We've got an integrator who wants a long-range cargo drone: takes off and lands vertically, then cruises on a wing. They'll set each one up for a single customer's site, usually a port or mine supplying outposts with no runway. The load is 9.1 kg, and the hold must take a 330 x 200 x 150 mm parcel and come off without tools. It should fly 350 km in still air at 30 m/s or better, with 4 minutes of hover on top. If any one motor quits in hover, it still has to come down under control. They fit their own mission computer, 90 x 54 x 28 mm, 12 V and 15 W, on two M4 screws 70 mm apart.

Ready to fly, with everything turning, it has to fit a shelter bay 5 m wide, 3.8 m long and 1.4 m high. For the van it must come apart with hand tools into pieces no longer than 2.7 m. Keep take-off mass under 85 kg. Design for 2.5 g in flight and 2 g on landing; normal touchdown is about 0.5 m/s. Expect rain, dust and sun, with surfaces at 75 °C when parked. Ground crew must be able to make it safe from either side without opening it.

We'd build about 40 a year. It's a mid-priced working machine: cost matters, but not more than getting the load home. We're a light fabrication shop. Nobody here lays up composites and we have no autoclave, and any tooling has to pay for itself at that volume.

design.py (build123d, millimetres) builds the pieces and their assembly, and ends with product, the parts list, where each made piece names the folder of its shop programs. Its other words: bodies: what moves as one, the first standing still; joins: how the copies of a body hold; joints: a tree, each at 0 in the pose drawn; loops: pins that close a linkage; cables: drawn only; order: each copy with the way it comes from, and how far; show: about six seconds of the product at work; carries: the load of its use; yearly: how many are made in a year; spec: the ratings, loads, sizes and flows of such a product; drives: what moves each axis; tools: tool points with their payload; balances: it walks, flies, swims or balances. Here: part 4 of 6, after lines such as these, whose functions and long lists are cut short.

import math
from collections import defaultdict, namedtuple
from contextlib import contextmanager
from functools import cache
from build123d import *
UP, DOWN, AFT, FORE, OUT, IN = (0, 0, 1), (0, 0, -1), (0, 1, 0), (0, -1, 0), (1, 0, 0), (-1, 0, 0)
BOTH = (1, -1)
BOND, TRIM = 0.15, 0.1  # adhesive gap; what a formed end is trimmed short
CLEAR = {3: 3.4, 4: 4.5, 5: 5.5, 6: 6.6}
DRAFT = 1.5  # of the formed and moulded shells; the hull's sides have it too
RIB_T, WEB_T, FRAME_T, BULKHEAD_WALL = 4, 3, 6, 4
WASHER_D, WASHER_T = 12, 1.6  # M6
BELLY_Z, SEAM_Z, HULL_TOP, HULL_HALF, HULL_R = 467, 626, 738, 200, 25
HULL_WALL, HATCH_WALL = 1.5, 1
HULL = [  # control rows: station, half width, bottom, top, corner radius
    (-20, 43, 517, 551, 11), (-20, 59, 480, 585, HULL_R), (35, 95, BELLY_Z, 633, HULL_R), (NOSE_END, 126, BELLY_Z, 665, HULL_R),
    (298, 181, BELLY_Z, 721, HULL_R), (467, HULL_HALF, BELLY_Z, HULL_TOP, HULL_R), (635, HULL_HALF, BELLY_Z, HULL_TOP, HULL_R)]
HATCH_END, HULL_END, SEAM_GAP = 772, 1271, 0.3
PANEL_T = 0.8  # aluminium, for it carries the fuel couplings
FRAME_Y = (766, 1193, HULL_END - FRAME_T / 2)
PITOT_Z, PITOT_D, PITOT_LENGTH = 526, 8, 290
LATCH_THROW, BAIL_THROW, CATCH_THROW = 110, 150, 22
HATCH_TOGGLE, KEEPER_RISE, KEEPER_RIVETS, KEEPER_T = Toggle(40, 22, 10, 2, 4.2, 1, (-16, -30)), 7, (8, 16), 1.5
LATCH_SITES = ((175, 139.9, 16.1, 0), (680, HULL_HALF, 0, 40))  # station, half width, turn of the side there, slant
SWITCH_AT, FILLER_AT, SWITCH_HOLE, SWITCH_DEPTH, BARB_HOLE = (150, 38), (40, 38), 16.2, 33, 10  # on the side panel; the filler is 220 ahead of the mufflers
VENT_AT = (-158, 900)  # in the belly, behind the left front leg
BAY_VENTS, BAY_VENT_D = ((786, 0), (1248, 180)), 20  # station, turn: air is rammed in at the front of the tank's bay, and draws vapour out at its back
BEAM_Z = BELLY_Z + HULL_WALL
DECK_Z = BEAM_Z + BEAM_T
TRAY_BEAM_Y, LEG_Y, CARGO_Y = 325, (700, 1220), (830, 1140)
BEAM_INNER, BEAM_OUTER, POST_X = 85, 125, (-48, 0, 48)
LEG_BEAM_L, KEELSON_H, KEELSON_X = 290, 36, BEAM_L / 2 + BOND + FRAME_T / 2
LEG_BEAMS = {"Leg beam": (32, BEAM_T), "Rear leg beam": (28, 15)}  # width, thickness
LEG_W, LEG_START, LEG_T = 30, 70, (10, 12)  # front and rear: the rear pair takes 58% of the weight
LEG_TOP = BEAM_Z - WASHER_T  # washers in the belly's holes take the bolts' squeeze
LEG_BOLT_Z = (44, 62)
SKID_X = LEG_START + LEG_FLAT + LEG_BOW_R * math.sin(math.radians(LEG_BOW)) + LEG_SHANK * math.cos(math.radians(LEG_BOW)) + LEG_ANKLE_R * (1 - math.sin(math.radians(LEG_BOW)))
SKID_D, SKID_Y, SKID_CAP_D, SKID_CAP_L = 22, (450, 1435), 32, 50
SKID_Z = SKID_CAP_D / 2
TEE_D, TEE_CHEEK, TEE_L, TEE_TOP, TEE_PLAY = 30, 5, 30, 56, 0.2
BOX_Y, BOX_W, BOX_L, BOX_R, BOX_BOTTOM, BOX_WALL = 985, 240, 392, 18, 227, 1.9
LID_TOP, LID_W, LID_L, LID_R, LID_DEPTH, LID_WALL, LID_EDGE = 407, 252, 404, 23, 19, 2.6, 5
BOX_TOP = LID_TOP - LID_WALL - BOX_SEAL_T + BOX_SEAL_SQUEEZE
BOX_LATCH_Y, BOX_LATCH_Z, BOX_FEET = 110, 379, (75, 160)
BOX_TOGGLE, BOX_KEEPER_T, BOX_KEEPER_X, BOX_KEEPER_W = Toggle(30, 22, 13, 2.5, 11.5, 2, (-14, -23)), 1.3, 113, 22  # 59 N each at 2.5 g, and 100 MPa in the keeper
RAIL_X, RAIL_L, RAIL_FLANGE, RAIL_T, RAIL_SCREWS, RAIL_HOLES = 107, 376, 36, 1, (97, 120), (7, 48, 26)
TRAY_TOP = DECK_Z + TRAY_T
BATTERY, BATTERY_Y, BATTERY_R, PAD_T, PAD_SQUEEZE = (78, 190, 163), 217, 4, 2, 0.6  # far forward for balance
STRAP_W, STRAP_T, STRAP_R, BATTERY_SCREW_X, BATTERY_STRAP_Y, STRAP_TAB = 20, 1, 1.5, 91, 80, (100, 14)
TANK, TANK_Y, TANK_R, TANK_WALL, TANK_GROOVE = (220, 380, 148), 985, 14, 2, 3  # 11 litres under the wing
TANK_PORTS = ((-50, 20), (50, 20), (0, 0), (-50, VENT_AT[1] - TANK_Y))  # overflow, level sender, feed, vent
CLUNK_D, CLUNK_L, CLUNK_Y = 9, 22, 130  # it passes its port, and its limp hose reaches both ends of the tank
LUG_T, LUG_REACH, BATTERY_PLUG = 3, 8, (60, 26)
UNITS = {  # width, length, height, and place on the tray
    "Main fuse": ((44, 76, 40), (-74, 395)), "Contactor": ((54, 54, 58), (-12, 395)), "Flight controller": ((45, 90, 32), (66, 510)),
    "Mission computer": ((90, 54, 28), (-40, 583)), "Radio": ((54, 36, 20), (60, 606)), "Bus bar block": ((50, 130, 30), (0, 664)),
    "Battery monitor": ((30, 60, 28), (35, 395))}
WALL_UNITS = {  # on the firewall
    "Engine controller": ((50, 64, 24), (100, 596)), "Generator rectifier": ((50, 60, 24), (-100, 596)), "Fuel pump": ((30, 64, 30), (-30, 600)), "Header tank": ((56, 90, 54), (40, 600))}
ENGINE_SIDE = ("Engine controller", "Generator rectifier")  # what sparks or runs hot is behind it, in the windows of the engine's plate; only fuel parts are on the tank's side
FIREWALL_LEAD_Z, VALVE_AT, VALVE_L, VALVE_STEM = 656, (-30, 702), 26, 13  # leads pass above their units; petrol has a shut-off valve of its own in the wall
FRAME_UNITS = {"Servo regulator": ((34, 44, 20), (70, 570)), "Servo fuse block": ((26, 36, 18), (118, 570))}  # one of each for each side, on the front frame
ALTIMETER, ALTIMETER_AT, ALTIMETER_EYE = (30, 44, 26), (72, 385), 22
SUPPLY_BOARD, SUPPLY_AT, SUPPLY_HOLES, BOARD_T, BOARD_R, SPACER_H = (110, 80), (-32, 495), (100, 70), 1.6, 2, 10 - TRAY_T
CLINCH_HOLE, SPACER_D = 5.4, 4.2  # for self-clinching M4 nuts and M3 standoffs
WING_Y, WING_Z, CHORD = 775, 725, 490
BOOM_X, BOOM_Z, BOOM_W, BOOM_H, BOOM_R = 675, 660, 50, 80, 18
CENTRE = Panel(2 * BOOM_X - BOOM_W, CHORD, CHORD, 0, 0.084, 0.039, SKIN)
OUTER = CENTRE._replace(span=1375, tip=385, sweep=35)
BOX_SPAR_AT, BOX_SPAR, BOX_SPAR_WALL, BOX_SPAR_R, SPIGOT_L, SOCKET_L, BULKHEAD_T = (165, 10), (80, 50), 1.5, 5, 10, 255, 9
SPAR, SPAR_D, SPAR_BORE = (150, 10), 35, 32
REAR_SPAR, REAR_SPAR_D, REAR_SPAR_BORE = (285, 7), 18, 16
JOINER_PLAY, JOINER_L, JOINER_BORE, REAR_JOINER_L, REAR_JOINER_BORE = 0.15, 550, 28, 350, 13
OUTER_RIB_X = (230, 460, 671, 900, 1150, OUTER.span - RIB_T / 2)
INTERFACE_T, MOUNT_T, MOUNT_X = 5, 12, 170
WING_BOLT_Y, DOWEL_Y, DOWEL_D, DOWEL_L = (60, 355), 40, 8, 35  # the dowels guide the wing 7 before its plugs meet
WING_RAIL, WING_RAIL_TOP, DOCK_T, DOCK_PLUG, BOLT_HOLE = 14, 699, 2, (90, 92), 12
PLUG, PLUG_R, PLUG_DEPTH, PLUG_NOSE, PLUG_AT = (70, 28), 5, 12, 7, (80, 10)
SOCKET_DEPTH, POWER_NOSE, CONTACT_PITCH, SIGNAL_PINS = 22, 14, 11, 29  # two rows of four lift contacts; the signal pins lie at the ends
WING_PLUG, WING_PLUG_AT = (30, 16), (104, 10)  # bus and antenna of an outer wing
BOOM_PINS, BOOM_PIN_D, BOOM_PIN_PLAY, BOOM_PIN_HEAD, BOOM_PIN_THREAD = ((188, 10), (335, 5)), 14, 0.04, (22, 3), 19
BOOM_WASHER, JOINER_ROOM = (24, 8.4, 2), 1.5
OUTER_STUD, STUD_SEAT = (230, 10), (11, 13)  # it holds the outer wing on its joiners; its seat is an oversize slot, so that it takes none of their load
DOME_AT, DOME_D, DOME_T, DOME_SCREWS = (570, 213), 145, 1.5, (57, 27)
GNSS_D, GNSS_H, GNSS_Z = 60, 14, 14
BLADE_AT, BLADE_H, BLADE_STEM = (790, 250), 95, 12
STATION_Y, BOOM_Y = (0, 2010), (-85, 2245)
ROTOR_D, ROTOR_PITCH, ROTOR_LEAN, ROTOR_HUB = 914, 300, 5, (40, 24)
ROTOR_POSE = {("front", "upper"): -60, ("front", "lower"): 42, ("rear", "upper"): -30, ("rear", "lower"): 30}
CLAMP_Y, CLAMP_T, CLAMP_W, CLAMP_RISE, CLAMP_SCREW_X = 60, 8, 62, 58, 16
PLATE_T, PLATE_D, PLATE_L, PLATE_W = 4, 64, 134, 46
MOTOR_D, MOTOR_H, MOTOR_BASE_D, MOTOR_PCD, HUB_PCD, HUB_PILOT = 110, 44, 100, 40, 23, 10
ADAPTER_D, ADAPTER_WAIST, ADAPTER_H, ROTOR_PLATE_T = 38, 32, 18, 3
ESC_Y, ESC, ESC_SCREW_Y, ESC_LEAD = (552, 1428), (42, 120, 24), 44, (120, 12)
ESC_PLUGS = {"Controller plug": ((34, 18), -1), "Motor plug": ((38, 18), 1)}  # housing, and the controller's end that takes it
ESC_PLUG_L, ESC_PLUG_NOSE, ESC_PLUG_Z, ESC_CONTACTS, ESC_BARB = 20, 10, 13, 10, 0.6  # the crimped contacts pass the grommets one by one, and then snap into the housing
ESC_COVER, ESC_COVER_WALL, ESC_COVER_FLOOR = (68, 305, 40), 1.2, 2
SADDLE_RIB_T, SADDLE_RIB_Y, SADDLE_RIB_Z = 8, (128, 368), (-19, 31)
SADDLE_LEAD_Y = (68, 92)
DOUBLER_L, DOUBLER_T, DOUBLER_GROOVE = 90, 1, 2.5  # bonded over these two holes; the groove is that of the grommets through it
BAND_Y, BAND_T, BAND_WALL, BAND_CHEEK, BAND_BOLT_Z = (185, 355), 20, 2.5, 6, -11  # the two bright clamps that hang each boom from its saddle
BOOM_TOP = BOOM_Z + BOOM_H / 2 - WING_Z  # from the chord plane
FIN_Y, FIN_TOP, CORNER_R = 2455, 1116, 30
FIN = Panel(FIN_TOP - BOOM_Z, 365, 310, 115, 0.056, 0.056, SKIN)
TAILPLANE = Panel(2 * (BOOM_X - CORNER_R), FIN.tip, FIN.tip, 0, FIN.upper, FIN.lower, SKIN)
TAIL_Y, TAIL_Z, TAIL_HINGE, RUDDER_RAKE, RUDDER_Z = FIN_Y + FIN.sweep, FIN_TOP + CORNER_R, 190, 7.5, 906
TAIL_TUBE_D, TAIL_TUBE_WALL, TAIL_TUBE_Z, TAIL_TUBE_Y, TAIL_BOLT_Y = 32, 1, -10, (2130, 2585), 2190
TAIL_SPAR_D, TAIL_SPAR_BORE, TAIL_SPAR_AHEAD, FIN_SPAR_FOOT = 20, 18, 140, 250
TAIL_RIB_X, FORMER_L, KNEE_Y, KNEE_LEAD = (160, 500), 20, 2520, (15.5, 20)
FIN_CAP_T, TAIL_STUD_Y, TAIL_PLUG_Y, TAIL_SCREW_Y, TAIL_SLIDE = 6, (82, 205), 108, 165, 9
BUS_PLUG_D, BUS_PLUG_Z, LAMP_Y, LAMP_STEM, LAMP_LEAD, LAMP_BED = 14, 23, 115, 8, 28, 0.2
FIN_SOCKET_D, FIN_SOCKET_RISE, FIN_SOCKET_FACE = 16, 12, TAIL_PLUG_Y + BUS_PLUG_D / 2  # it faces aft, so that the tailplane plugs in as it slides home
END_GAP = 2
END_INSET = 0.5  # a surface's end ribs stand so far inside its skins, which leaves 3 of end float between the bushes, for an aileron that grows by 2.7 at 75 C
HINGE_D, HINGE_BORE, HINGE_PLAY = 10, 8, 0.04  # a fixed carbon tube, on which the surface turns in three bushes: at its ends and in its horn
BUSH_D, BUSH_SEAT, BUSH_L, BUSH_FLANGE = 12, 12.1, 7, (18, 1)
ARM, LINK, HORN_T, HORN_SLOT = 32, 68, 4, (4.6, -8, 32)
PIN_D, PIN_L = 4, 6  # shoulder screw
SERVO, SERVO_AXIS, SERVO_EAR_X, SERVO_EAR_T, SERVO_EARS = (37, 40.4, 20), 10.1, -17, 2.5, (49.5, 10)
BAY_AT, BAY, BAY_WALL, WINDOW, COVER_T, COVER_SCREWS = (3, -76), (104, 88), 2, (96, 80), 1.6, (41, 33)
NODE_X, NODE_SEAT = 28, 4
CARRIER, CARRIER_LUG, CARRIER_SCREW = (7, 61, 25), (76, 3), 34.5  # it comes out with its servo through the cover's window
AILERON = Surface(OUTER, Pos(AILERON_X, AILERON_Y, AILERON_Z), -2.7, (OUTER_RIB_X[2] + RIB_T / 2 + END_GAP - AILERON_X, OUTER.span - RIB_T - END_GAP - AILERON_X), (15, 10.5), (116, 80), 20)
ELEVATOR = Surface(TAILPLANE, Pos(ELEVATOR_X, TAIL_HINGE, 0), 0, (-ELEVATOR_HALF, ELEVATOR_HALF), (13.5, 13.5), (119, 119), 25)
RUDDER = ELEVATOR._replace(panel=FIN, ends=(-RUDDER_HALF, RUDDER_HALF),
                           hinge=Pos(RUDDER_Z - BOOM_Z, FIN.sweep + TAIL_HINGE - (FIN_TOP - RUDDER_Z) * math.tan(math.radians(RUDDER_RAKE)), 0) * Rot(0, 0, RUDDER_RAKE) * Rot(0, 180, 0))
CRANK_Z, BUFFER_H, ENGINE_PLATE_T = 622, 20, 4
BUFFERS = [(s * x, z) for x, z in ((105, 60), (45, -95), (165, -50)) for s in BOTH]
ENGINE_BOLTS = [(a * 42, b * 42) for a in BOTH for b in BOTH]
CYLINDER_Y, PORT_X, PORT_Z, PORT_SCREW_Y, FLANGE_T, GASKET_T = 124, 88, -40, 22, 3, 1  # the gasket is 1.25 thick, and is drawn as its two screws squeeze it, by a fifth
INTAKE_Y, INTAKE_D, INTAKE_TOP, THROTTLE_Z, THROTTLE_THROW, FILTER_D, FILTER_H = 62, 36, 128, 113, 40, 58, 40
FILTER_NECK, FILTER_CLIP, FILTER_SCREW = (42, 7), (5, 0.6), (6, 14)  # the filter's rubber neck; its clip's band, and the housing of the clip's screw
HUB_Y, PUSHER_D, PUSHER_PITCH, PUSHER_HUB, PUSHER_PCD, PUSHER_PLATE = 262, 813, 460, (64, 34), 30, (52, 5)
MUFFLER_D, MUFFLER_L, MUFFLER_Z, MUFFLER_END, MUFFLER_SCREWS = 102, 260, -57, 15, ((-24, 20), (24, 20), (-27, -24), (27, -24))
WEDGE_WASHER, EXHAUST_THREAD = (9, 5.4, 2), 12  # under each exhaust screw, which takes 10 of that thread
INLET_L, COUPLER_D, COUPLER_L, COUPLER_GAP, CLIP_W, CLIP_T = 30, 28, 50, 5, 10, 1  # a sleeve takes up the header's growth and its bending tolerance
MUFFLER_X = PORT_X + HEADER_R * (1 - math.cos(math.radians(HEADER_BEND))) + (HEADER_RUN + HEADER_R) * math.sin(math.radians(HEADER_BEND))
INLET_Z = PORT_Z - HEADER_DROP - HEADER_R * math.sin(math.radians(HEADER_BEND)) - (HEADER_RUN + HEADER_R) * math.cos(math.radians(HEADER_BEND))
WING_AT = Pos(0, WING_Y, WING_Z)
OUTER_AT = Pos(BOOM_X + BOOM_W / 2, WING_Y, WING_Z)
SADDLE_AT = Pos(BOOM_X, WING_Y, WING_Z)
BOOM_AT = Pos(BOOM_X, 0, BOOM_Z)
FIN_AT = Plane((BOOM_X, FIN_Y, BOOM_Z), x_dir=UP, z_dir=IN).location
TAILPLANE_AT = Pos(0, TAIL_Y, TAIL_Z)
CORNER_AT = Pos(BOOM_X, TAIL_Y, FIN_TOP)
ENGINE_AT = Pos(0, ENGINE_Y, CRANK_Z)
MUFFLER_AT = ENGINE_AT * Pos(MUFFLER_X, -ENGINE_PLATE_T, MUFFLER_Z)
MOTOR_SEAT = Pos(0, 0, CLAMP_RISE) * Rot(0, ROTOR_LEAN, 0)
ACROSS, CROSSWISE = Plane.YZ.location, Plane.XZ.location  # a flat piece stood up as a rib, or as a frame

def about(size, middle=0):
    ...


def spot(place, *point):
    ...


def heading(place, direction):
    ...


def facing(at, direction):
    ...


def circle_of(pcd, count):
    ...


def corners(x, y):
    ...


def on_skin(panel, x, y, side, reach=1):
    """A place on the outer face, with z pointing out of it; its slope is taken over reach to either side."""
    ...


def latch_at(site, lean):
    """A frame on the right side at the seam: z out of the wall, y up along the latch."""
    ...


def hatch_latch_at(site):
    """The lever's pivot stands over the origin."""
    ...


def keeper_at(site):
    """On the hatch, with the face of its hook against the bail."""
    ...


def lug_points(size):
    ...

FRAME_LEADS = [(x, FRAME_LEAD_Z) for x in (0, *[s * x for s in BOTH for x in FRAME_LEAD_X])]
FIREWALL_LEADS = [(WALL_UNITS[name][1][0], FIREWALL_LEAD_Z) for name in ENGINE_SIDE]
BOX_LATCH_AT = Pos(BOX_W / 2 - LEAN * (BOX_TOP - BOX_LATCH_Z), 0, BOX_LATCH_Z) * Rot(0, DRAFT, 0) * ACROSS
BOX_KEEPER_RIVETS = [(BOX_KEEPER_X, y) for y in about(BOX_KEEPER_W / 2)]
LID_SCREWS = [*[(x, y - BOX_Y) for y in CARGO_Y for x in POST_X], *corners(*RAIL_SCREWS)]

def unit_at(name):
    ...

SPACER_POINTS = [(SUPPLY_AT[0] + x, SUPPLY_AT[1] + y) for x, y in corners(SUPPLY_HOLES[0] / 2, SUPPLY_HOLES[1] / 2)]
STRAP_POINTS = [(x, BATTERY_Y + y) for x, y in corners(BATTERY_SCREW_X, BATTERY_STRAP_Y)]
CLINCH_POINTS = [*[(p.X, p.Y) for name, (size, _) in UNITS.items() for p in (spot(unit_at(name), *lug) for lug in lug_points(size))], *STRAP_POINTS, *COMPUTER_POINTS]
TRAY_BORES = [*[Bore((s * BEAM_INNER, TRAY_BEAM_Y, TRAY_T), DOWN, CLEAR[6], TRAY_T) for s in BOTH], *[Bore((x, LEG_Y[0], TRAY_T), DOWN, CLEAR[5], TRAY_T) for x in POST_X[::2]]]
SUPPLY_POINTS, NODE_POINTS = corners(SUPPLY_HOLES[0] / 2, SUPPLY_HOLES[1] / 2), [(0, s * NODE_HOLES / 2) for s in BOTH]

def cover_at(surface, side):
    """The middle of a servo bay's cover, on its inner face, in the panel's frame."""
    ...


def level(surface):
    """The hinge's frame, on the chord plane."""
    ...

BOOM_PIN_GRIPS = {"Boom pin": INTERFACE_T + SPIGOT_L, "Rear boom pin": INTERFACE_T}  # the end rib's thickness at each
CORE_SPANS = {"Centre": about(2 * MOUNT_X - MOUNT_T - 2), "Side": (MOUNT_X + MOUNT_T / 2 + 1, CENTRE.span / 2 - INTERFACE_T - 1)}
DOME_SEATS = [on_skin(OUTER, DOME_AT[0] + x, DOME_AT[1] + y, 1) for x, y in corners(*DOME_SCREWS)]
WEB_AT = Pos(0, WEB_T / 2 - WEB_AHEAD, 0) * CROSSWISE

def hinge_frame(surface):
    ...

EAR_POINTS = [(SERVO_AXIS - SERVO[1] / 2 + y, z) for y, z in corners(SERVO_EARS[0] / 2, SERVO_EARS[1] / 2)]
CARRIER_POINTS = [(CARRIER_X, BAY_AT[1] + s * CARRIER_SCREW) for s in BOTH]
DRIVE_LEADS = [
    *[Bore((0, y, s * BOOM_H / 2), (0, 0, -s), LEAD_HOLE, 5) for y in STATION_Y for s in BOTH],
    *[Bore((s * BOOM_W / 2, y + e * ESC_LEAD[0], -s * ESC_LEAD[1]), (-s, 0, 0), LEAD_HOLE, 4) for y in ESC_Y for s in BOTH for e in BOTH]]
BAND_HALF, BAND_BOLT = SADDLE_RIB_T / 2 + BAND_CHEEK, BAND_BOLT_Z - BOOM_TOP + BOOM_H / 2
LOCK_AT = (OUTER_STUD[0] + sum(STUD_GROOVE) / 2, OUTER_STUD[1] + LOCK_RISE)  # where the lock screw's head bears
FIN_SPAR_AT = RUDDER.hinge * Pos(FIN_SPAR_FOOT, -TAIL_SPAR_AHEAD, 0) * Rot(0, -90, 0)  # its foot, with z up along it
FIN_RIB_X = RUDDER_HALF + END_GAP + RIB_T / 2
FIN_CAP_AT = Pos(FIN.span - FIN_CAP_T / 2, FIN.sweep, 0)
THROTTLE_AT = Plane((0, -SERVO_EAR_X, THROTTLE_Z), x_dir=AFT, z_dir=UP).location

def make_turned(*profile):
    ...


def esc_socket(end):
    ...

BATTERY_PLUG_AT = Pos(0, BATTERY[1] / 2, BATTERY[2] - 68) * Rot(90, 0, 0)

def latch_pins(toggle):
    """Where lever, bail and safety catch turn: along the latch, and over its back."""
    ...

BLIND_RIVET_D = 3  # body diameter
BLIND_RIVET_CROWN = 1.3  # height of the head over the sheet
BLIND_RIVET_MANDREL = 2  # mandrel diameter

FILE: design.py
def make_blind_rivet_mandrel(grip):
    top, tail = 0.3 * BLIND_RIVET_CROWN, -grip - BLIND_RIVET_D
    with BuildPart() as mandrel:
        with Locations((0, 0, (top + tail) / 2)):
            Cylinder(BLIND_RIVET_MANDREL / 2, top - tail)  # broken off inside the head
        with Locations((0, 0, tail - 0.2 * BLIND_RIVET_D)):
            Cylinder(0.46 * BLIND_RIVET_D, 0.4 * BLIND_RIVET_D)
        fillet(mandrel.edges().group_by(Axis.Z)[0], 0.25 * BLIND_RIVET_D)
    return mandrel.part


def make_hinge_bush():
    (flange, thick), r = BUSH_FLANGE, BUSH_D / 2
    return make_turned((HINGE_D / 2, thick - BUSH_L), (r - 0.45, thick - BUSH_L), (r, thick + 0.8 - BUSH_L), (r, 0), (flange / 2, 0), (flange / 2, thick), (HINGE_D / 2 + 0.3, thick), (HINGE_D / 2, thick - 0.3))


def make_clinch_nut():
    return make_turned((2, -0.9), (CLINCH_HOLE / 2, -0.9), (CLINCH_HOLE / 2, 0), (3.95, 0), (3.95, 2), (2, 2))


# ================================================================ putting it together
# Everything below is written for the right side; inside `with side(-1)` it is laid out mirrored.
PLACES, BODIES, STEPS, HAND = defaultdict(list), {"airframe": []}, [[]], [1]
JOINS, JOINTS, LOOPS, DRIVES, CABLES = [], [], [], [], []


@contextmanager
def side(sign):
    HAND.append(sign)
    yield "right" if sign > 0 else "left"
    HAND.pop()


def sided(v):
    x, y, z = Vector(v)
    return [round(HAND[-1] * x, 5), round(y, 5), round(z, 5)]


def twin(place, even):
    """The place on the side in hand, of a piece that is symmetric along its own axis `even`."""
    x, z = (Vector(sided(heading(place, axis))) * (HAND[-1] if even == name else 1) for name, axis in (("x", OUT), ("z", UP)))
    return Plane(sided(place.position), x_dir=x, z_dir=z).location


def put(piece, *places, way=UP, travel=60, even="x", body="airframe", with_last=False, **joins):
    """Adds copies as one step of the order, and joins them: glue=[copies], press=[copies] and so on."""
    names = []
    for place in places:
        PLACES[piece].append(twin(place, even))
        names.append(f"{piece}-{len(PLACES[piece])}")
    BODIES.setdefault(body, []).extend(names)
    JOINS.extend([name, other, how] for how, others in joins.items() for other in others for name in names)
    if with_last:
        STEPS[-1][-1]["put"] += names
    else:
        STEPS[-1].append({"put": list(names), "from": sided(way), "travel": travel})
    return names


def fasten(piece, *places, travel=30, **more):
    """Screws, nuts and rivets come in along their own axes."""
    ways = defaultdict(list)
    for place in places:
        ways[tuple(round(v, 4) for v in heading(place, UP))].append(place)
    return [name for way, row in ways.items() for name in put(piece, *row, way=way, travel=travel, **more)]


def route(*moves):
    """The last step takes several straight moves, from its place outward."""
    STEPS[-1][-1] = {"put": STEPS[-1][-1]["put"], "path": [sided(move) for move in moves]}


@contextmanager
def module(name, way=UP, travel=100):
    STEPS.append([])
    yield
    steps = STEPS.pop()
    STEPS[-1] += [{"group": name, "steps": steps}, {"put": [f"@{name}"], "from": sided(way), "travel": travel}]


def pour(piece, place, **more):
    """A foam core rises in its closed panel, and bonds to the skins."""
    put(piece, place, **more)
    STEPS[-1][-1] = {"put": STEPS[-1][-1]["put"], "in_place": "poured"}


def hinge(name, place, axis, on="airframe", throw=None):
    JOINTS.append({"name": name, "type": "hinge", "on": on, "moves": name, "at": sided(place.position), "axis": sided(heading(place, axis)), **({"range": [-throw, throw]} if throw else {})})


def drive(joint, by, rated, peak, speed):
    DRIVES.append({"joint": joint, "by": by, "rated": rated, "peak": peak, "speed": speed})


# ---------------------------------------------------------------- fuselage
SIDE_PANEL_AT = Pos(HULL_HALF - HULL_WALL + PANEL_T / 2, HATCH_END + SEAM_GAP, SEAM_Z + 0.1) * Rot(0, -DRAFT, 0) * ACROSS
FRAME_FRONT, FIREWALL_FRONT = FRAME_Y[0] - BULKHEAD_WALL / 2, HULL_END - FRAME_T
TANK_AT = Pos(0, TANK_Y, DECK_Z - TANK_GROOVE + TANK[2] / 2)
CLUNK_AT = TANK_AT * facing((0, CLUNK_Y, TANK_WALL + CLUNK_D / 2 - TANK[2] / 2), FORE)
LID_AT = Pos(0, BOX_Y, LID_TOP)
BATTERY_AT = Pos(BATTERY[0] / 2 + PAD_T, BATTERY_Y, TRAY_TOP + PAD_T)


def wall_unit_at(name):
    x, z = WALL_UNITS[name][1]
    return Pos(x, HULL_END, z) * Rot(0, 0, 180) * CROSSWISE if name in ENGINE_SIDE else Pos(x, FIREWALL_FRONT, z) * CROSSWISE


def frame_unit_at(name, sign=1):
    x, z = FRAME_UNITS[name][1]
    return Pos(sign * x, FRAME_FRONT, z) * CROSSWISE


def fit_unit(piece, size, place, wall):
    fasten(piece, place, travel=60)
    fasten("Button screw M4x16", *[place * Pos(x, y, -wall) * Rot(180, 0, 0) for x, y in lug_points(size)])
    fasten("Lock nut M4", *[place * Pos(x, y, LUG_T) for x, y in lug_points(size)], travel=40)


def fit_fuel_port(place, wall, piece="Fuel fitting"):
    fasten(piece, place, travel=TANK[2] if piece == "Level sender" else 30, press=fasten("Fuel bush", place, press=wall))


def build_hull():
    belly = put("Belly", Pos())
    put("Nose", Pos(), travel=200, glue=belly)
    put("Pitot probe", facing((0, HULL[0][0], PITOT_Z), FORE), way=FORE, glue=["Nose-1"])
    beams = put("Cross beam", *[Pos(0, y, BEAM_Z) for y in (TRAY_BEAM_Y, *CARGO_Y)], travel=200, glue=belly)[1:]
    for piece, y in zip(LEG_BEAMS, LEG_Y):
        beams += put(piece, Pos(0, y, BEAM_Z), travel=200, glue=belly)
    keel = put("Keelson", *[Pos(s * KEELSON_X, 0, BEAM_Z) * ACROSS for s in BOTH], travel=200, glue=belly + beams)
    fit_fuel_port(Pos(*VENT_AT, BEAM_Z), belly)
    fasten("Bay vent", *[Pos(0, y, BELLY_Z) * Rot(0, 180, turn) for y, turn in BAY_VENTS], glue=belly)
    with module("framework", travel=200):
        front = put("Front frame", Pos(0, FRAME_Y[0], 0) * CROSSWISE, glue=belly + keel)
        fasten("Frame grommet", *[facing((x, FRAME_FRONT, z), FORE) for x, z in FRAME_LEADS], snap=front)
        for name, (size, _) in FRAME_UNITS.items():
            for s in BOTH:
                fit_unit(name, size, frame_unit_at(name, s), BULKHEAD_WALL)
        rails = put("Wing rail", *[WING_AT * Pos(s * MOUNT_X, 0, WING_RAIL_TOP - WING_Z) for s in BOTH], way=AFT, glue=front)
        rear = put("Rear frame", Pos(0, FRAME_Y[1], 0) * CROSSWISE, way=AFT, travel=100, glue=belly + keel + rails)
        with module("firewall", way=AFT):
            wall = put("Firewall", Pos(0, FRAME_Y[2], 0) * CROSSWISE, glue=belly + keel + rails)
            fasten("Firewall grommet", *[facing((x, HULL_END, z), AFT) for x, z in FIREWALL_LEADS], snap=wall)
            fasten("Engine buffer", *[facing((x, HULL_END, CRANK_Z + z), AFT) for x, z in BUFFERS])
            for piece, y in (("Washer M6", FIREWALL_FRONT), ("Lock nut M6", FIREWALL_FRONT - WASHER_T)):
                fasten(piece, *[facing((x, y, CRANK_Z + z), FORE) for x, z in BUFFERS], travel=40)
            for name, (size, _) in WALL_UNITS.items():
                fit_unit(name, size, wall_unit_at(name), FRAME_T)
            for piece, y, way in (("Fuel valve", FIREWALL_FRONT, FORE), ("Coupling nut", HULL_END, AFT)):
                fasten(piece, facing((VALVE_AT[0], y, VALVE_AT[1]), way), travel=40)
        for sign in BOTH:
            with side(sign):
                put("Longeron", Pos(0, 0, SEAM_Z), way=OUT, even="z", glue=belly + front + rear + wall)
    fasten("Dowel", *[WING_AT * Pos(s * MOUNT_X, DOWEL_Y, WING_RAIL_TOP - WING_Z - 10) for s in BOTH])
    JOINS.extend([f"Dowel-{k}", f"Wing rail-{k}", "press"] for k in (1, 2))
    for k, sign in enumerate(BOTH, 1):
        with side(sign) as hand, module(f"{hand} side panel", way=OUT):
            put("Side panel", SIDE_PANEL_AT, even="z", glue=[f"Longeron-{k}", *rear, *wall])
            for piece, nut, at in (("Stop switch", "Switch nut", SWITCH_AT), ("Fuel coupling", "Coupling nut", FILLER_AT)):
                fasten(piece, SIDE_PANEL_AT * Pos(*at, PANEL_T / 2), travel=40)
                fasten(nut, SIDE_PANEL_AT * Pos(*at, -PANEL_T / 2) * Rot(180, 0, 0), travel=40)
        with side(sign):
            fasten("Heat shield", latch_at((HULL_END, HULL_HALF, 0, 0), DRAFT) * Pos(BOND, CRANK_Z + MUFFLER_Z - SEAM_Z, BOND), even="y", glue=belly)


def build_lid():
    with module("cargo lid", way=DOWN, travel=60):
        lid = put("Cargo lid", LID_AT)
        put("Box seal", Pos(0, BOX_Y, 0), way=DOWN, glue=lid)
        for sign, y in corners(1, BOX_LATCH_Y):
            with side(sign):
                put("Box keeper", LID_AT * Pos(0, y, 0), even="y")
                rivet("Box rivet", "airframe", *[LID_AT * Pos(x, y + v, BOX_KEEPER_T) for x, v in BOX_KEEPER_RIVETS])


def build_undercarriage():
    for sign in BOTH:
        with side(sign) as hand:
            fasten("Washer M6", *[facing((x, y, BEAM_Z), DOWN) for y in LEG_Y for x in (BEAM_INNER, BEAM_OUTER)])
            with module(f"{hand} skid", way=DOWN):
                tube = put("Skid tube", facing((SKID_X, SKID_Y[0], SKID_Z), AFT))
                for leg, tee, y, thick, way in zip(("Leg", "Rear leg"), ("Skid tee", "Rear skid tee"), LEG_Y, LEG_T, (FORE, AFT)):
                    put(tee, Pos(SKID_X, y, SKID_Z) * CROSSWISE, way=way, travel=300, glue=tube)
                    put(leg, Pos(LEG_START, y, LEG_TOP - thick / 2), even="y")
                    for piece, s in (("Button screw M5x30", 1), ("Lock nut M5", -1)):
                        fasten(piece, *[facing((SKID_X + s * (thick / 2 + TEE_CHEEK), y, z), (s, 0, 0)) for z in LEG_BOLT_Z], travel=40)
                fasten("Skid cap", *[facing((SKID_X, y, SKID_Z), way) for y, way in zip(SKID_Y, (FORE, AFT))], travel=60, press=tube)
            for piece, y, thick in zip(("Cap screw M6x20", "Cap screw M6x25"), LEG_Y, LEG_T):
                fasten(piece, *[facing((x, y, LEG_TOP - thick), DOWN) for x in (BEAM_INNER, BEAM_OUTER)])
            put("Cargo rail", LID_AT * Pos(RAIL_X, 0, 0), way=DOWN, even="y")
            fasten("Button screw M6x12", *[facing((BEAM_INNER, y, BELLY_Z - RAIL_T), DOWN) for y in CARGO_Y], travel=90)
    put("Cargo post", *[Pos(x, y, LID_TOP) for y in CARGO_Y for x in POST_X], way=DOWN)
    build_lid()
    fasten("Button screw M5x12", *[LID_AT * facing((x, y, -LID_WALL), DOWN) for x, y in LID_SCREWS], travel=40)
    put("Lock nut M5", *[LID_AT * Pos(x, y, RAIL_T) for x, y in corners(*RAIL_SCREWS)], travel=15)


def build_equipment():
    with module("tank", travel=300):
        tank = put("Fuel tank", TANK_AT)
        clunk = put("Fuel clunk", CLUNK_AT, rests=tank)
        STEPS[-1][-1] = {"put": clunk, "turn": {"at": sided(CLUNK_AT.position), "axis": IN, "angle": 90}, "path": [[0, -CLUNK_Y, 0], [0, 0, TANK[2]]]}
        for (x, y), piece in zip(TANK_PORTS, ("Fuel fitting", "Level sender", "Fuel fitting", "Vent valve")):
            fit_fuel_port(TANK_AT * Pos(x, y, TANK[2] / 2), tank, piece)
    put("Tank strap", *[Pos(0, y, DECK_Z) for y in CARGO_Y], travel=280)
    fasten("Button screw M6x10", *[Pos(s * BEAM_OUTER, y, DECK_Z + STRAP_T) for y in CARGO_Y for s in BOTH], travel=260)
    put("Altimeter", Pos(*ALTIMETER_AT, BEAM_Z), travel=200, glue=["Belly-1"])
    with module("tray", travel=200):
        tray = put("Tray", Pos(0, 0, DECK_Z))
        fasten("Clinch nut", *[facing((x, y, DECK_Z), DOWN) for x, y in CLINCH_POINTS], press=tray)
        put("Board spacer", *[Pos(x, y, DECK_Z) for x, y in SPACER_POINTS], way=DOWN, press=tray)
    for bore in TRAY_BORES:
        fasten("Button screw M6x10" if bore.d == CLEAR[6] else "Button screw M5x10", Pos(bore.at) * Pos(0, 0, DECK_Z))
    for name, (size, _) in UNITS.items():
        put(name, unit_at(name), travel=200)
        fasten("Button screw M4x8", *[unit_at(name) * Pos(x, y, LUG_T) for x, y in lug_points(size)], travel=80)
    put("Supply board", Pos(*SUPPLY_AT, TRAY_TOP + SPACER_H), travel=200)
    fasten("Button screw M3x6", *[Pos(x, y, TRAY_TOP + SPACER_H + BOARD_T) for x, y in SPACER_POINTS])
    for sign in BOTH:
        with side(sign) as hand, module(f"{hand} battery", travel=200):
            pack = put("Battery", BATTERY_AT)
            fasten("Foam end cap", *[BATTERY_AT * Pos(0, s * BATTERY[1] / 2, BATTERY[2] / 2) * Rot(-90 * s, 0, 0) for s in BOTH], travel=40, glue=pack)
    put("Battery strap", *[Pos(0, BATTERY_Y, TRAY_TOP) * Rot(0, 0, turn) * Pos(0, BATTERY_STRAP_Y, 0) for turn in (0, 180)], travel=200)
    fasten("Button screw M4x6", *[Pos(x, y, TRAY_TOP + STRAP_T) for x, y in STRAP_POINTS], travel=160)
    for k, sign in enumerate(BOTH, 1):
        with side(sign):
            put("Battery plug", BATTERY_AT * BATTERY_PLUG_AT, press=[f"Battery-{k}"])  # it latches, and comes off by hand
            route(Vector(AFT) * (POWER_NOSE + 6), Vector(UP) * 100)
    dock = put("Dock plate", Pos(0, WING_Y, WING_RAIL_TOP + DOCK_T / 2), glue=["Wing rail-1", "Wing rail-2"])
    fasten("Power socket", *[Pos(s * DOCK_PLUG[0], WING_Y + DOCK_PLUG[1], WING_RAIL_TOP + DOCK_T) for s in BOTH], glue=dock)


def rivet(kind, body, *places):
    for place in places:
        fasten(f"{kind} body", place, body=body)
        put(f"{kind} mandrel", place, body=body, with_last=True)


def fit_latch(name, piece, toggle, place, rivets, on):
    """It is hooked on its keeper and riveted on shut, with hatch or box in place, so that it draws tight. Gives its joints' values when open."""
    base = fasten(piece, place, body=on)
    lever, _, catch = (put(f"{piece} {part}", place, body=body, with_last=True) for part, body in (("lever", name), ("bail", f"{name} bail"), ("catch", f"{name} catch")))
    route(heading(place, AFT) * 3.5, heading(place, UP) * 30)
    rivet(rivets, on, *[place * Pos(0, y, toggle.base) for y in toggle.rivets])
    pivot, crank, catch_pin = (place * Pos(0, *pin) for pin in latch_pins(toggle))
    free = {f"{name} catch": CATCH_THROW, f"{name} bail": BAIL_THROW}
    hinge(f"{name} catch", catch_pin, (HAND[-1], 0, 0), on=on)
    JOINTS[-1].update(range=[0, CATCH_THROW], holds_by=catch + base)
    hinge(name, pivot, (-HAND[-1], 0, 0), on=on)
    JOINTS[-1].update(range=[0, LATCH_THROW], holds_by=catch + lever, after=free)
    hinge(f"{name} bail", crank, (HAND[-1], 0, 0), on=name)
    JOINTS[-1].update(slack=True)  # it swings in its eyes; from 75 degrees of the lever it is clear of the keeper's lip, and is swung back by hand
    return {**free, name: LATCH_THROW}


def close_up():
    """Hatch and box come off by hand once their four latches are open."""
    with module("hatch", travel=200):
        hatch = put("Hatch", Pos(), body="hatch")
        put("Hatch seal", Pos(), way=DOWN, travel=150, body="hatch", glue=hatch)
        for sign in BOTH:
            with side(sign):
                fasten("Latch keeper", *map(keeper_at, LATCH_SITES), body="hatch")
                rivet("Rivet", "hatch", *[keeper_at(site) * Pos(0, y, KEEPER_T) for site in LATCH_SITES for y in KEEPER_RIVETS])
    with module("cargo box", way=DOWN, travel=40):
        box = put("Cargo box", Pos(0, BOX_Y, 0), body="cargo box")
        put("Box foot", *[Pos(x, BOX_Y + y, BOX_BOTTOM) for x, y in corners(*BOX_FEET)], way=DOWN, body="cargo box", glue=box)
    opened = {"hatch": {}, "cargo box": {}}
    for name, at, way, travel in (("hatch", (0, HATCH_END / 2, SEAM_Z), UP, 150), ("cargo box", (0, BOX_Y, BOX_TOP), DOWN, 100)):
        JOINTS.append({"name": name, "type": "slide", "on": "airframe", "moves": name, "at": list(at), "axis": list(way), "range": [0, travel], "comes_out": True, "after": opened[name], "holds_by": "hand"})
    for sign in BOTH:
        with side(sign) as hand:
            for end, site, y in zip(("front", "rear"), LATCH_SITES, about(2 * BOX_LATCH_Y, BOX_Y)):
                opened["hatch"].update(fit_latch(f"{hand} {end} hatch latch", "Hatch latch", HATCH_TOGGLE, hatch_latch_at(site), "Rivet", "airframe"))
                opened["cargo box"].update(fit_latch(f"{hand} {end} box latch", "Box latch", BOX_TOGGLE, Pos(0, y, 0) * BOX_LATCH_AT, "Box rivet", "cargo box"))


# ---------------------------------------------------------------- servos and control surfaces
def pushrod(name, frame, servo, throw, way=DOWN):
    """Servo arm, pushrod and horn form a parallelogram about the hinge at frame."""
    out = heading(frame, OUT)
    put("Pushrod", frame * Pos((HORN_T + PIN_L) / 2, -LINK / 2, -ARM), way=heading(frame, way), body=f"{name} pushrod", travel=60)
    for y, body in ((-LINK, f"{name} servo"), (0, name)):
        put("Shoulder screw", frame * facing((HORN_T / 2, y, -ARM), OUT), way=out, travel=16, body=body)
        fasten("Thin nut M3", frame * facing((-HORN_T / 2, y, -ARM), IN), travel=6, body=body)
    hinge(name, frame, OUT, throw=throw)
    hinge(f"{name} servo", frame * Pos(0, -LINK, 0), OUT)
    hinge(f"{name} pushrod", frame * Pos((HORN_T + PIN_L) / 2, -LINK, -ARM), OUT, on=f"{name} servo")
    LOOPS.append({"between": [f"{name} pushrod", name], "at": sided(spot(frame, (HORN_T + PIN_L) / 2, 0, -ARM)), "axis": sided(out)})
    drive(name, servo, rated=3, peak=5, speed=400)


def fit_servo(name, frame, screw):
    at, out = frame * Pos(0, -LINK, 0), heading(frame, OUT)
    servo = put("Servo", at, way=out, even="z") + put("Servo arm", at, even="y", body=f"{name} servo", with_last=True)
    route(out * 28, heading(frame, DOWN) * 60)
    fasten(screw, *[at * facing((SERVO_EAR_X + SERVO_EAR_T, y, z), OUT) for y, z in EAR_POINTS], travel=14)
    return servo


NODE_AT = Pos(NODE_X, BAY_AT[1], -NODE_SEAT) * Rot(0, 180, 0)


def build_bay(name, surface, panel_at, piece, skin, even):
    frame = panel_at * hinge_frame(surface)
    with module(f"{name} bay", way=heading(panel_at, UP) * heading(panel_at, UP).dot(heading(frame, UP))):
        bay = put(piece, frame, even=even, glue=skin)
    return bay


def fill_bay(name, surface, panel_at):
    """Servo and node board go in by the window of the finished panel, and come out the same way."""
    frame = panel_at * hinge_frame(surface)
    with module(f"{name} servo", way=heading(frame, DOWN), travel=60):
        put("Servo carrier " + ("right" if HAND[-1] > 0 else "left"), frame)
        servo = fit_servo(name, frame, "Tapping screw")
    fasten("Tapping screw", *[frame * facing((*at, -NODE_SEAT - CARRIER_LUG[1]), DOWN) for at in CARRIER_POINTS])
    put("Node board", frame * NODE_AT, way=heading(frame, DOWN), even="y")
    fasten("Tapping screw", *[frame * NODE_AT * Pos(x, y, BOARD_T) for x, y in NODE_POINTS])
    pushrod(name, frame, servo, surface.throw)


def fit_cover(piece, place):
    fasten(piece, place, travel=50)
    fasten("Tapping screw", *[place * Pos(x, y, COVER_T) for x, y in corners(*COVER_SCREWS)])


def build_surface(name, surface, panel_at, skins, ribs, horn, cores):
    frame = panel_at * hinge_frame(surface)
    up = heading(frame, UP)
    with module(f"{name} shell", way=heading(frame, AFT), travel=160):
        lower = put(skins[1], frame * Rot(0, 180, 0), body=name)
        inside = put(horn, frame * ACROSS, way=up, even="z", body=name, glue=lower)
        fasten("Hinge bush", frame * facing((HORN_T / 2, 0, 0), OUT), body=name, glue=inside)
        for end, rib in zip(surface.ends, ribs):
            inside += put(rib, frame * Pos(end - math.copysign(RIB_T / 2 + END_INSET, end), 0, 0) * ACROSS, way=up, even="z", body=name, glue=lower)
        upper = put(skins[0], frame, way=up, body=name, glue=inside + lower)
        for core, turn in cores:
            pour(core, frame * Rot(0, turn, 0), even="z", body=name, glue=upper + lower)
        for end, seat in zip(surface.ends, inside[1:]):
            fasten("Hinge bush", frame * facing((end - math.copysign(END_INSET, end), 0, 0), (end, 0, 0)), body=name, glue=[seat])


def fit_hinge_rod(piece, surface, panel_at, ribs, end):
    """It slides in from that end of the surface."""
    way = Vector(OUT) * math.copysign(1, surface.ends[end])
    foot = surface.ends[1 - end] - way.X * (END_GAP + RIB_T)
    fasten(piece, panel_at * surface.hinge * facing((foot, 0, 0), way), travel=rod_length(surface) + 40, glue=ribs)


def rod_length(surface):
    return surface.ends[1] - surface.ends[0] + 2 * (END_GAP + RIB_T)


# ---------------------------------------------------------------- wing
def port(at, way):
    """A connector's place in a rib, with its length along the chord."""
    return Plane((0, *at), x_dir=Vector(UP).cross(Vector(way)), z_dir=way).location

def build_centre_wing():
    half, ribs = CENTRE.span / 2, []
    with module("centre wing"):
        spars = put("Centre spar", WING_AT)
        for sign in BOTH:
            with side(sign):
                ribs += put("Wing mount", WING_AT * Pos(MOUNT_X, 0, 0) * ACROSS, way=OUT, travel=half, even="z", glue=spars)
        mounts = list(ribs)
        spars += put("Centre rear spar", WING_AT * facing((-half, *REAR_SPAR), OUT), way=OUT, travel=2 * half, glue=mounts)
        for sign in BOTH:
            end = WING_AT * Pos(half, 0, 0)
            with side(sign) as hand, module(f"{hand} wing end", way=OUT, travel=SOCKET_L + 20):
                rib = put(f"Centre end rib {hand}", end * Plane((0, 0, 0), x_dir=FORE, z_dir=IN).location, glue=spars)
                socket = put("Spar socket", end * facing((0, *SPAR), IN), way=IN, glue=rib)
                put("Spar bulkhead", end * Pos(BULKHEAD_T / 2 - SOCKET_L, 0, 0) * ACROSS, way=IN, even="z", glue=socket + spars[:1])
                for (piece, grip), at in zip(BOOM_PIN_GRIPS.items(), BOOM_PINS):
                    pin = put(piece, end * facing((-grip, *at), OUT), way=IN, glue=rib)
                    fasten("Boom spacer", end * facing((0, *at), OUT), travel=40, glue=pin)
                fasten("Power socket", end * port(PLUG_AT, OUT), glue=rib)
                ribs += rib
        below, above = [], []
        for bay, s in (("Centre", 1), ("Side", 1), ("Side", -1)):
            place = WING_AT * Pos(s * sum(CORE_SPANS[bay]) / 2, 0, 0)
            below += put(f"{bay} lower core", place, way=DOWN, glue=spars)
            above += put(f"{bay} upper core", place, glue=spars + below[-1:])
        lower = put("Centre lower skin", WING_AT, way=DOWN, glue=ribs + below)
        dock = put("Dock plate", Pos(0, WING_Y, WING_RAIL_TOP + 1.5 * DOCK_T) * Rot(0, 180, 0), way=DOWN, glue=mounts)
        fasten("Power plug", *[Pos(s * DOCK_PLUG[0], WING_Y + DOCK_PLUG[1], WING_RAIL_TOP + DOCK_T) * Rot(0, 180, 0) for s in BOTH], glue=dock)
        upper = put("Centre upper skin", WING_AT, glue=ribs + above + lower)
    fasten("Cap screw M6x40", *[WING_AT * Pos(s * MOUNT_X, y, 0) for s in BOTH for y in WING_BOLT_Y], travel=90)
    fasten("Bolt cap", *[WING_AT * on_skin(CENTRE, s * MOUNT_X, y, 1) for s in BOTH for y in WING_BOLT_Y], snap=upper)


def build_outer_wing(hand):
    name, skins = f"{hand} aileron", ["Aileron skin A", "Aileron skin B"][::HAND[-1]]
    with module(f"{hand} outer wing", way=OUT, travel=JOINER_L / 2):
        spars = put("Outer spar", OUTER_AT * facing((0, *SPAR), OUT))
        ribs = [rib for k, x in enumerate(OUTER_RIB_X[:5], 1) for rib in put(f"Outer rib {k}", OUTER_AT * Pos(x, 0, 0) * ACROSS, way=OUT, travel=OUTER.span - x, even="z", glue=spars)]
        spars += put("Outer rear spar", OUTER_AT * facing((0, *REAR_SPAR), OUT), way=IN, travel=OUTER_RIB_X[2], glue=ribs[:3])
        web = put("Aileron web", OUTER_AT * level(AILERON) * WEB_AT, way=AFT, travel=150, even="z", glue=ribs[2:])
        ribs += put("Outer rib 6", OUTER_AT * Pos(OUTER_RIB_X[5], 0, 0) * ACROSS, way=OUT, even="z", glue=web)
        build_surface(name, AILERON, OUTER_AT, skins, ("Aileron root rib", "Aileron tip rib"), "Aileron horn", (("Aileron root core", 0), ("Aileron tip core", 0)))
        fit_hinge_rod("Aileron hinge rod", AILERON, OUTER_AT, [ribs[2], *ribs[4:]], 1)
        lower = put(f"Outer lower skin {hand}", OUTER_AT, way=DOWN, glue=ribs + web)
        bay = build_bay(name, AILERON, OUTER_AT, f"Aileron servo bay {hand}", lower, "x")
        with module(f"{hand} upper skin"):
            upper = put(f"Outer upper skin {hand}", OUTER_AT, glue=ribs + web + bay + lower)
            well = put(f"Antenna well {hand}", OUTER_AT, way=DOWN, glue=upper)
        pour(f"Outer core {hand}", OUTER_AT, glue=upper + lower + spars)
        with module(f"{hand} wing root", way=IN, travel=40):
            root = put("Interface rib", OUTER_AT * Pos(INTERFACE_T / 2, 0, 0) * ACROSS, way=IN, even="z", glue=spars + upper + lower)
            fasten("Lock stud", OUTER_AT * facing((0, *OUTER_STUD), IN))
            fasten("Lock nut M6", OUTER_AT * facing((INTERFACE_T, *OUTER_STUD), OUT))
            fasten("Wing plug", OUTER_AT * port(WING_PLUG_AT, IN), glue=root)
        put("Satellite antenna", OUTER_AT * Pos(*DOME_AT, GNSS_Z), glue=well)
        put(f"Antenna cover {hand}", OUTER_AT)
        fasten("Tapping screw", *[OUTER_AT * seat for seat in DOME_SEATS])
        tip = put(f"Wing tip front {hand}", OUTER_AT * Pos(OUTER.span, 0, 0), way=OUT, glue=ribs[5:])
        put(f"Wing tip rear {hand}", OUTER_AT * Pos(OUTER.span, 0, 0), way=OUT, glue=ribs[5:] + tip)
        fasten("Blade antenna", OUTER_AT * on_skin(OUTER, *BLADE_AT, -1), glue=lower)
        fill_bay(name, AILERON, OUTER_AT)
        fit_cover("Servo cover", OUTER_AT * cover_at(AILERON, -1))
    fasten("Cap screw M5x30", SADDLE_AT * Pos(0, *LOCK_AT), travel=50)


# ---------------------------------------------------------------- booms
def motor_seats():
    return [(station, deck, BOOM_AT * Pos(0, y, 0) * Rot(turn, 0, 0) * MOTOR_SEAT) for station, y in zip(("front", "rear"), STATION_Y) for deck, turn in (("upper", 0), ("lower", 180))]


def esc_at(y, s):
    return BOOM_AT * Pos(s * BOOM_W / 2, y, 0) * Rot(0, 90 * s, 0)


def build_boom(hand):
    for piece, spar in (("Joiner", SPAR), ("Rear joiner", REAR_SPAR)):
        with module(f"{hand} {piece.lower()}", way=OUT, travel=JOINER_L / 2):
            joiner = put(piece, SADDLE_AT * facing((0, *spar), OUT))
            put(f"{piece} collar", SADDLE_AT * facing((-BOOM_W / 2, *spar), OUT), way=IN, travel=JOINER_L / 2, glue=joiner)
    with module(f"{hand} boom", way=OUT, travel=JOINER_L / 2 + 40):
        boom = put("Boom", BOOM_AT)
        for y, way in zip(BAND_Y, (FORE, AFT)):  # the adhesive is injected from both faces once the saddle rib has set their distance
            put("Boom clamp", BOOM_AT * Pos(0, WING_Y + y, 0) * CROSSWISE, way=way, travel=1200, glue=boom)
        doubler = put("Boom doubler", BOOM_AT * Pos(0, WING_Y + sum(SADDLE_LEAD_Y) / 2, 0), glue=boom)
        fasten("Saddle grommet", *[SADDLE_AT * Pos(0, y, BOOM_TOP + BOND + DOUBLER_T) for y in SADDLE_LEAD_Y], snap=doubler)
        put("Saddle rib", SADDLE_AT * ACROSS, even="z")
        for piece, s in (("Button screw M5x30", 1), ("Lock nut M5", -1)):
            fasten(piece, *[SADDLE_AT * facing((s * BAND_HALF, y, BAND_BOLT_Z), (s, 0, 0)) for y in BAND_Y], travel=40)
        front = put(f"Saddle front {hand}", SADDLE_AT, travel=90, glue=boom)
        put(f"Saddle rear {hand}", SADDLE_AT, travel=90, glue=boom + front)
        for piece, at, s in (("Power plug", PLUG_AT, -1), ("Wing socket", WING_PLUG_AT, 1)):
            fasten(piece, SADDLE_AT * Pos(s * (BOOM_W / 2 - 0.2), 0, 0) * port(at, (s, 0, 0)), glue=front)
        for y, way in zip(STATION_Y, (-1, 1)):
            for reach in (-CLAMP_Y, CLAMP_Y):
                put("Motor clamp", BOOM_AT * Pos(0, y + way * reach, 0) * CROSSWISE, way=(0, way, 0), travel=320, even="z", glue=boom)
        fasten("Boom grommet", *[BOOM_AT * facing(sided(bore.at), sided(-Vector(bore.along))) for bore in DRIVE_LEADS], snap=boom)  # both booms are drilled alike
        put("Boom nose", BOOM_AT * Pos(0, BOOM_Y[0], 0), way=FORE, glue=boom)
        socket = put("Tail socket", BOOM_AT * Pos(0, TAIL_BOLT_Y, 0), way=AFT, travel=140, glue=boom)
        fasten("Bus socket", BOOM_AT * facing((0, BOOM_Y[1], BUS_PLUG_Z), AFT), glue=socket)
        for station, deck, seat in motor_seats():
            name, base = f"{hand} {station} {deck} rotor", seat * Pos(0, 0, PLATE_T)
            with module(f"{name} motor", way=heading(seat, UP)):
                put("Motor plate", seat * Pos(0, 0, PLATE_T / 2))
                motor = fasten("Motor stator", base) + put("Motor bell", base * Rot(0, 0, ROTOR_POSE[station, deck]), body=name, with_last=True)
                put("Motor magnet ring", base, body=name, with_last=True)
                fasten("Cap screw M4x10", *[seat * facing((x, y, 0), DOWN) for x, y in circle_of(MOTOR_PCD, 4)])
            fasten("Button screw M5x12", *[base * Pos(x, y, 0) for x, y in corners(CLAMP_SCREW_X, CLAMP_Y)], travel=70)
            hinge(name, base * Pos(0, 0, MOTOR_H / 2), UP)
            drive(name, motor, rated=5, peak=8, speed=25200)  # 52 A and 84 A; hovering at full load asks 4.8 N m at 2,650 rpm
        for y in STATION_Y:
            for piece, s in (("Pod outer shell", 1), ("Pod inner shell", -1)):
                put(piece, BOOM_AT * Pos(0, y, 0), way=(s, 0, 0), travel=90, even="y")
                fasten("Button screw M4x8", *[BOOM_AT * facing((s * (CLAMP_W / 2 + 3), y + reach, 0), (s, 0, 0)) for reach in (CLAMP_Y, -CLAMP_Y)], travel=40)
        for place, way in ((esc_at(y, s), way) for y, way in zip(ESC_Y, (-1, 1)) for s in BOTH):
            fasten("Rivet nut", *[place * Pos(0, s * ESC_SCREW_Y, 0) for s in BOTH], crimp=boom)
            controller = fasten("Speed controller", place * Rot(0, 0, 90 - 90 * way))
            for piece, (_, end) in ESC_PLUGS.items():
                put(piece, place * esc_socket(end * way), way=(0, end * way, 0), travel=ESC_PLUG_NOSE + 2, snap=controller)
            fasten("Controller cover", place, travel=50)
            fasten("Cap screw M4x40", *[place * Pos(0, s * ESC_SCREW_Y, ESC[2] + ESC_COVER_FLOOR) for s in BOTH], travel=60)
    for piece, x in (("Large washer M8", 0), ("Cap screw M8x20", BOOM_WASHER[2])):
        fasten(piece, *[SADDLE_AT * facing((SADDLE_RIB_T / 2 + x, *at), OUT) for at in BOOM_PINS], travel=50)


def fit_rotors(hand):
    """The rotors of a pair, and of neighbouring stations, turn against each other, each so that its torque yaws the aircraft the same way as its lean."""
    for station, deck, seat in motor_seats():
        name, flip = f"{hand} {station} {deck} rotor", deck == "lower"
        hub = seat * Pos(0, 0, PLATE_T + MOTOR_H) * Rot(0, 0, ROTOR_POSE[station, deck])
        clockwise = (flip ^ (station == "front")) ^ (hand == "left")
        top = ADAPTER_H + ROTOR_HUB[1]
        fasten("Rotor adapter", hub, body=name, travel=60)
        put("Lift rotor CW" if clockwise else "Lift rotor CCW", hub * Pos(0, 0, top - ROTOR_HUB[1] / 2) * Rot(180 * flip, 0, 0), way=heading(hub, UP), body=name)
        fasten("Rotor plate", hub * Pos(0, 0, top + ROTOR_PLATE_T / 2), body=name)
        fasten("Cap screw M4x55", *[hub * Pos(x, y, top + ROTOR_PLATE_T) for x, y in circle_of(HUB_PCD, 4)], body=name, travel=70)


# ---------------------------------------------------------------- tail
def build_fin(hand):
    name, frame, skins = f"{hand} rudder", FIN_AT * RUDDER.hinge, ["Fin skin A", "Fin skin B"][::HAND[-1]]
    rise, cap = heading(frame, IN), FIN_AT * FIN_CAP_AT * ACROSS
    with module(f"{hand} fin", way=AFT, travel=140):
        tube = put("Tail tube", Plane((BOOM_X, TAIL_TUBE_Y[0], BOOM_Z + TAIL_TUBE_Z), x_dir=OUT, z_dir=AFT).location)
        inside = put("Tail former", FIN_AT, way=FORE, travel=160, even="z", glue=tube)
        fasten("Bus plug", BOOM_AT * facing((0, BOOM_Y[1], BUS_PLUG_Z), FORE), glue=inside)
        inside += (knee := put("Fin knee", FIN_AT, way=AFT, travel=90, even="z", glue=tube))
        spar = fasten("Fin spar", FIN_AT * FIN_SPAR_AT, travel=60, glue=knee)
        ribs = put("Fin lower rib", frame * Pos(FIN_RIB_X, 0, 0) * ACROSS, way=rise, travel=FIN.span, even="z", glue=spar)
        web = put("Rudder web", frame * WEB_AT, way=rise, even="z", glue=ribs)
        ribs += put("Fin upper rib", frame * Pos(-FIN_RIB_X, 0, 0) * ACROSS, way=rise, even="z", glue=web)
        build_surface(name, RUDDER, FIN_AT, ["Rudder skin"] * 2, ["Tail surface rib"] * 2, "Tail surface horn", (("Rudder core", 0), ("Rudder core", 180)))
        fit_hinge_rod("Rudder hinge rod", RUDDER, FIN_AT, ribs, 0)
        top = put("Fin cap", cap, way=rise, even="y", glue=spar)
        put("Fin socket", CORNER_AT * Pos(0, TAIL_PLUG_Y, 0), glue=top)
        fasten("Shoulder screw", *[cap * Pos(y, 0, FIN_CAP_T / 2) for y in TAIL_STUD_Y])
        inside += ribs + web + top
        inner = put(skins[0], FIN_AT, way=IN, glue=inside)
        bay = build_bay(name, RUDDER, FIN_AT, "Rudder servo bay", inner, "z")
        outer = put(skins[1], FIN_AT * Rot(0, 180, 0), way=OUT, glue=inside + bay + inner)
        pour("Fin core", FIN_AT, even="z", glue=inner + outer + spar)
        fill_bay(name, RUDDER, FIN_AT)
        fit_cover("Servo cover", FIN_AT * cover_at(RUDDER, 1))
        fit_cover("Access cover", FIN_AT * cover_at(RUDDER, -1))
    fasten("Cap screw M5x60", BOOM_AT * facing((BOOM_W / 2, TAIL_BOLT_Y, TAIL_TUBE_Z), OUT), travel=70)
    fasten("Lock nut M5", BOOM_AT * facing((-BOOM_W / 2, TAIL_BOLT_Y, TAIL_TUBE_Z), IN))


def build_tailplane():
    half, bays, ends = TAILPLANE.span / 2, [], {}
    with module("tailplane"):
        spar = put("Tailplane spar", TAILPLANE_AT * facing((-half, TAIL_HINGE - TAIL_SPAR_AHEAD, 0), OUT))
        middle = put("Tailplane middle rib", TAILPLANE_AT * ACROSS, way=OUT, travel=half + 10, glue=spar)
        inside = list(middle)
        for sign in BOTH:
            with side(sign) as hand:
                ribs = [rib for x in TAIL_RIB_X for rib in put("Tailplane rib", TAILPLANE_AT * Pos(x, 0, 0) * ACROSS, way=OUT, travel=half, even="z", glue=spar)]
                web = put("Elevator web", TAILPLANE_AT * ELEVATOR.hinge * WEB_AT, way=AFT, even="z", glue=ribs + middle)
                ends[sign] = put("Tailplane end rib", TAILPLANE_AT * Pos(half - RIB_T / 2, 0, 0) * ACROSS, way=OUT, even="z", glue=spar + web)
                build_surface(f"{hand} elevator", ELEVATOR, TAILPLANE_AT, ["Elevator skin"] * 2, ["Tail surface rib"] * 2, "Tail surface horn", (("Elevator core", 0), ("Elevator core", 180)))
                inside += ribs + web + ends[sign]
        fasten("Elevator hinge rod", TAILPLANE_AT * facing((-half, TAIL_HINGE, 0), OUT), travel=TAILPLANE.span + 20, glue=middle + ends[1] + ends[-1])
        lower = put("Tailplane lower skin", TAILPLANE_AT, way=DOWN, glue=inside)
        for sign in BOTH:
            with side(sign) as hand:
                bays += build_bay(f"{hand} elevator", ELEVATOR, TAILPLANE_AT, "Elevator servo bay", lower, "z")
        upper = put("Tailplane upper skin", TAILPLANE_AT, glue=inside + bays + lower)
        for sign, skin in zip(BOTH, (upper, lower)):
            fasten("Tail lamp", TAILPLANE_AT * on_skin(TAILPLANE, 0, LAMP_Y, sign) * Pos(0, 0, LAMP_BED), glue=skin)
            with side(sign) as hand:
                pour("Tailplane core", TAILPLANE_AT, even="z", glue=upper + lower + spar)
                corner = put(f"Tail corner {hand}", CORNER_AT, way=OUT, glue=ends[sign] + spar)
                put("Bus plug", CORNER_AT * facing((0, FIN_SOCKET_FACE, FIN_SOCKET_RISE), FORE), glue=corner)
                route(Vector(FORE) * (PLUG_DEPTH + 1), Vector(DOWN) * 30)
                fill_bay(f"{hand} elevator", ELEVATOR, TAILPLANE_AT)
                fit_cover("Servo cover", TAILPLANE_AT * cover_at(ELEVATOR, -1))
    route(Vector(AFT) * TAIL_SLIDE, Vector(UP) * 100)
    fasten("Cap screw M4x16", *[Pos(s * BOOM_X, TAIL_Y + TAIL_SCREW_Y, FIN_TOP + 10) for s in BOTH], travel=60)


# ---------------------------------------------------------------- engine
def fasten_hot(*places):
    fasten("Wedge washer M5", *places)
    fasten("Cap screw M5x16", *[place * Pos(0, 0, WEDGE_WASHER[2]) for place in places])


def build_engine():
    crank = ENGINE_AT * Plane((0, HUB_Y, 0), x_dir=UP, z_dir=AFT).location
    with module("engine", way=AFT, travel=MUFFLER_L + 40):
        put("Engine plate", ENGINE_AT * Pos(0, -ENGINE_PLATE_T / 2, 0) * CROSSWISE)
        engine = put("Engine", ENGINE_AT, way=AFT) + put("Crankshaft", crank, body="pusher", with_last=True)
        put("Throttle lever", ENGINE_AT * THROTTLE_AT, body="throttle", with_last=True)
        fasten("Cap screw M6x16", *[ENGINE_AT * facing((x, -ENGINE_PLATE_T, z), FORE) for x, z in ENGINE_BOLTS])
        neck = ENGINE_AT * Pos(0, INTAKE_Y, INTAKE_TOP - FILTER_NECK[1])
        with module("air filter", travel=60):
            air_filter = put("Air filter", neck, press=engine[:1])
            put("Filter clip", neck * Pos(0, 0, FILTER_NECK[1] / 2), way=DOWN, travel=20, clamp=air_filter)
        servo = fit_servo("throttle", ENGINE_AT * THROTTLE_AT, "Cap screw M3x8")
        pushrod("throttle", ENGINE_AT * THROTTLE_AT, servo, THROTTLE_THROW, FORE)
        for sign in BOTH:
            with side(sign) as hand:
                flange = ENGINE_AT * Pos(PORT_X, CYLINDER_Y, PORT_Z)
                muffler = put(f"Muffler {hand}", MUFFLER_AT, way=FORE)
                fasten_hot(*[ENGINE_AT * facing((MUFFLER_X + x, 0, MUFFLER_Z + z), AFT) for x, z in MUFFLER_SCREWS])
                joint = MUFFLER_AT * facing((0, INLET_L + (COUPLER_GAP - COUPLER_L) / 2, INLET_Z - MUFFLER_Z), AFT)
                coupler = fasten("Exhaust coupler", joint, press=muffler)
                for z in (5, COUPLER_L - 5 - CLIP_W):
                    fasten("Coupler clip", joint * Pos(0, 0, z), travel=COUPLER_L, clamp=coupler)
                put("Exhaust gasket", flange * Pos(0, 0, GASKET_T / 2), way=DOWN, travel=30)
                with module(f"{hand} header", way=AFT, travel=120):
                    header = put(f"Header {hand}", flange, press=coupler)
                    put("Header flange", flange * Pos(0, 0, -FLANGE_T / 2), weld=header)
                fasten_hot(*[flange * facing((0, s * PORT_SCREW_Y, -FLANGE_T), DOWN) for s in BOTH])
    for piece, y in (("Wave washer M6", 0), ("Button screw M6x10", 0.5)):
        fasten(piece, *[ENGINE_AT * facing((x, y, z), AFT) for x, z in BUFFERS])
    put("Pusher", crank * Pos(0, 0, PUSHER_HUB[1] / 2) * Rot(0, 180, 0), way=AFT, body="pusher")
    fasten("Pusher plate", crank * Pos(0, 0, PUSHER_HUB[1] + PUSHER_PLATE[1] / 2), body="pusher")
    fasten("Cap screw M5x50", *[crank * Pos(x, y, PUSHER_HUB[1] + PUSHER_PLATE[1]) for x, y in circle_of(PUSHER_PCD, 6)], body="pusher", travel=60)
    hinge("pusher", crank * Pos(0, 0, -50), UP)
    drive("pusher", engine, rated=11, peak=14, speed=39000)  # cruising at 33.5 m/s asks about 8 N m at 4,700 rpm


build_hull()
build_undercarriage()
build_equipment()
build_engine()
build_centre_wing()
for sign in BOTH:
    with side(sign) as hand:
        build_boom(hand)
        build_outer_wing(hand)
        build_fin(hand)
        fit_rotors(hand)
build_tailplane()
close_up()


# ================================================================ cables and hoses
RED, DARK, GREY, ORANGE, YELLOW = "red rubber", "black rubber", "grey plastic", "orange plastic", "yellow plastic"
MAIN_D, PACK_D, LEAD_D, WIRE_D = 12, 9, 5, 3  # single leads of 50, 25, 6 and 2.5 mm2
BOARD_LEAD_D = 2.4  # single leads of 1.25 mm2, for the JST VH contacts of the supply board's inlet
TRUNK_D, BOOM_BUS_D, BUS_D = 5.5, 5, 4  # thin-wall ETFE cables for three servos, two and one: a pair of 1 mm2 for each, and thin pairs for CAN and beacon
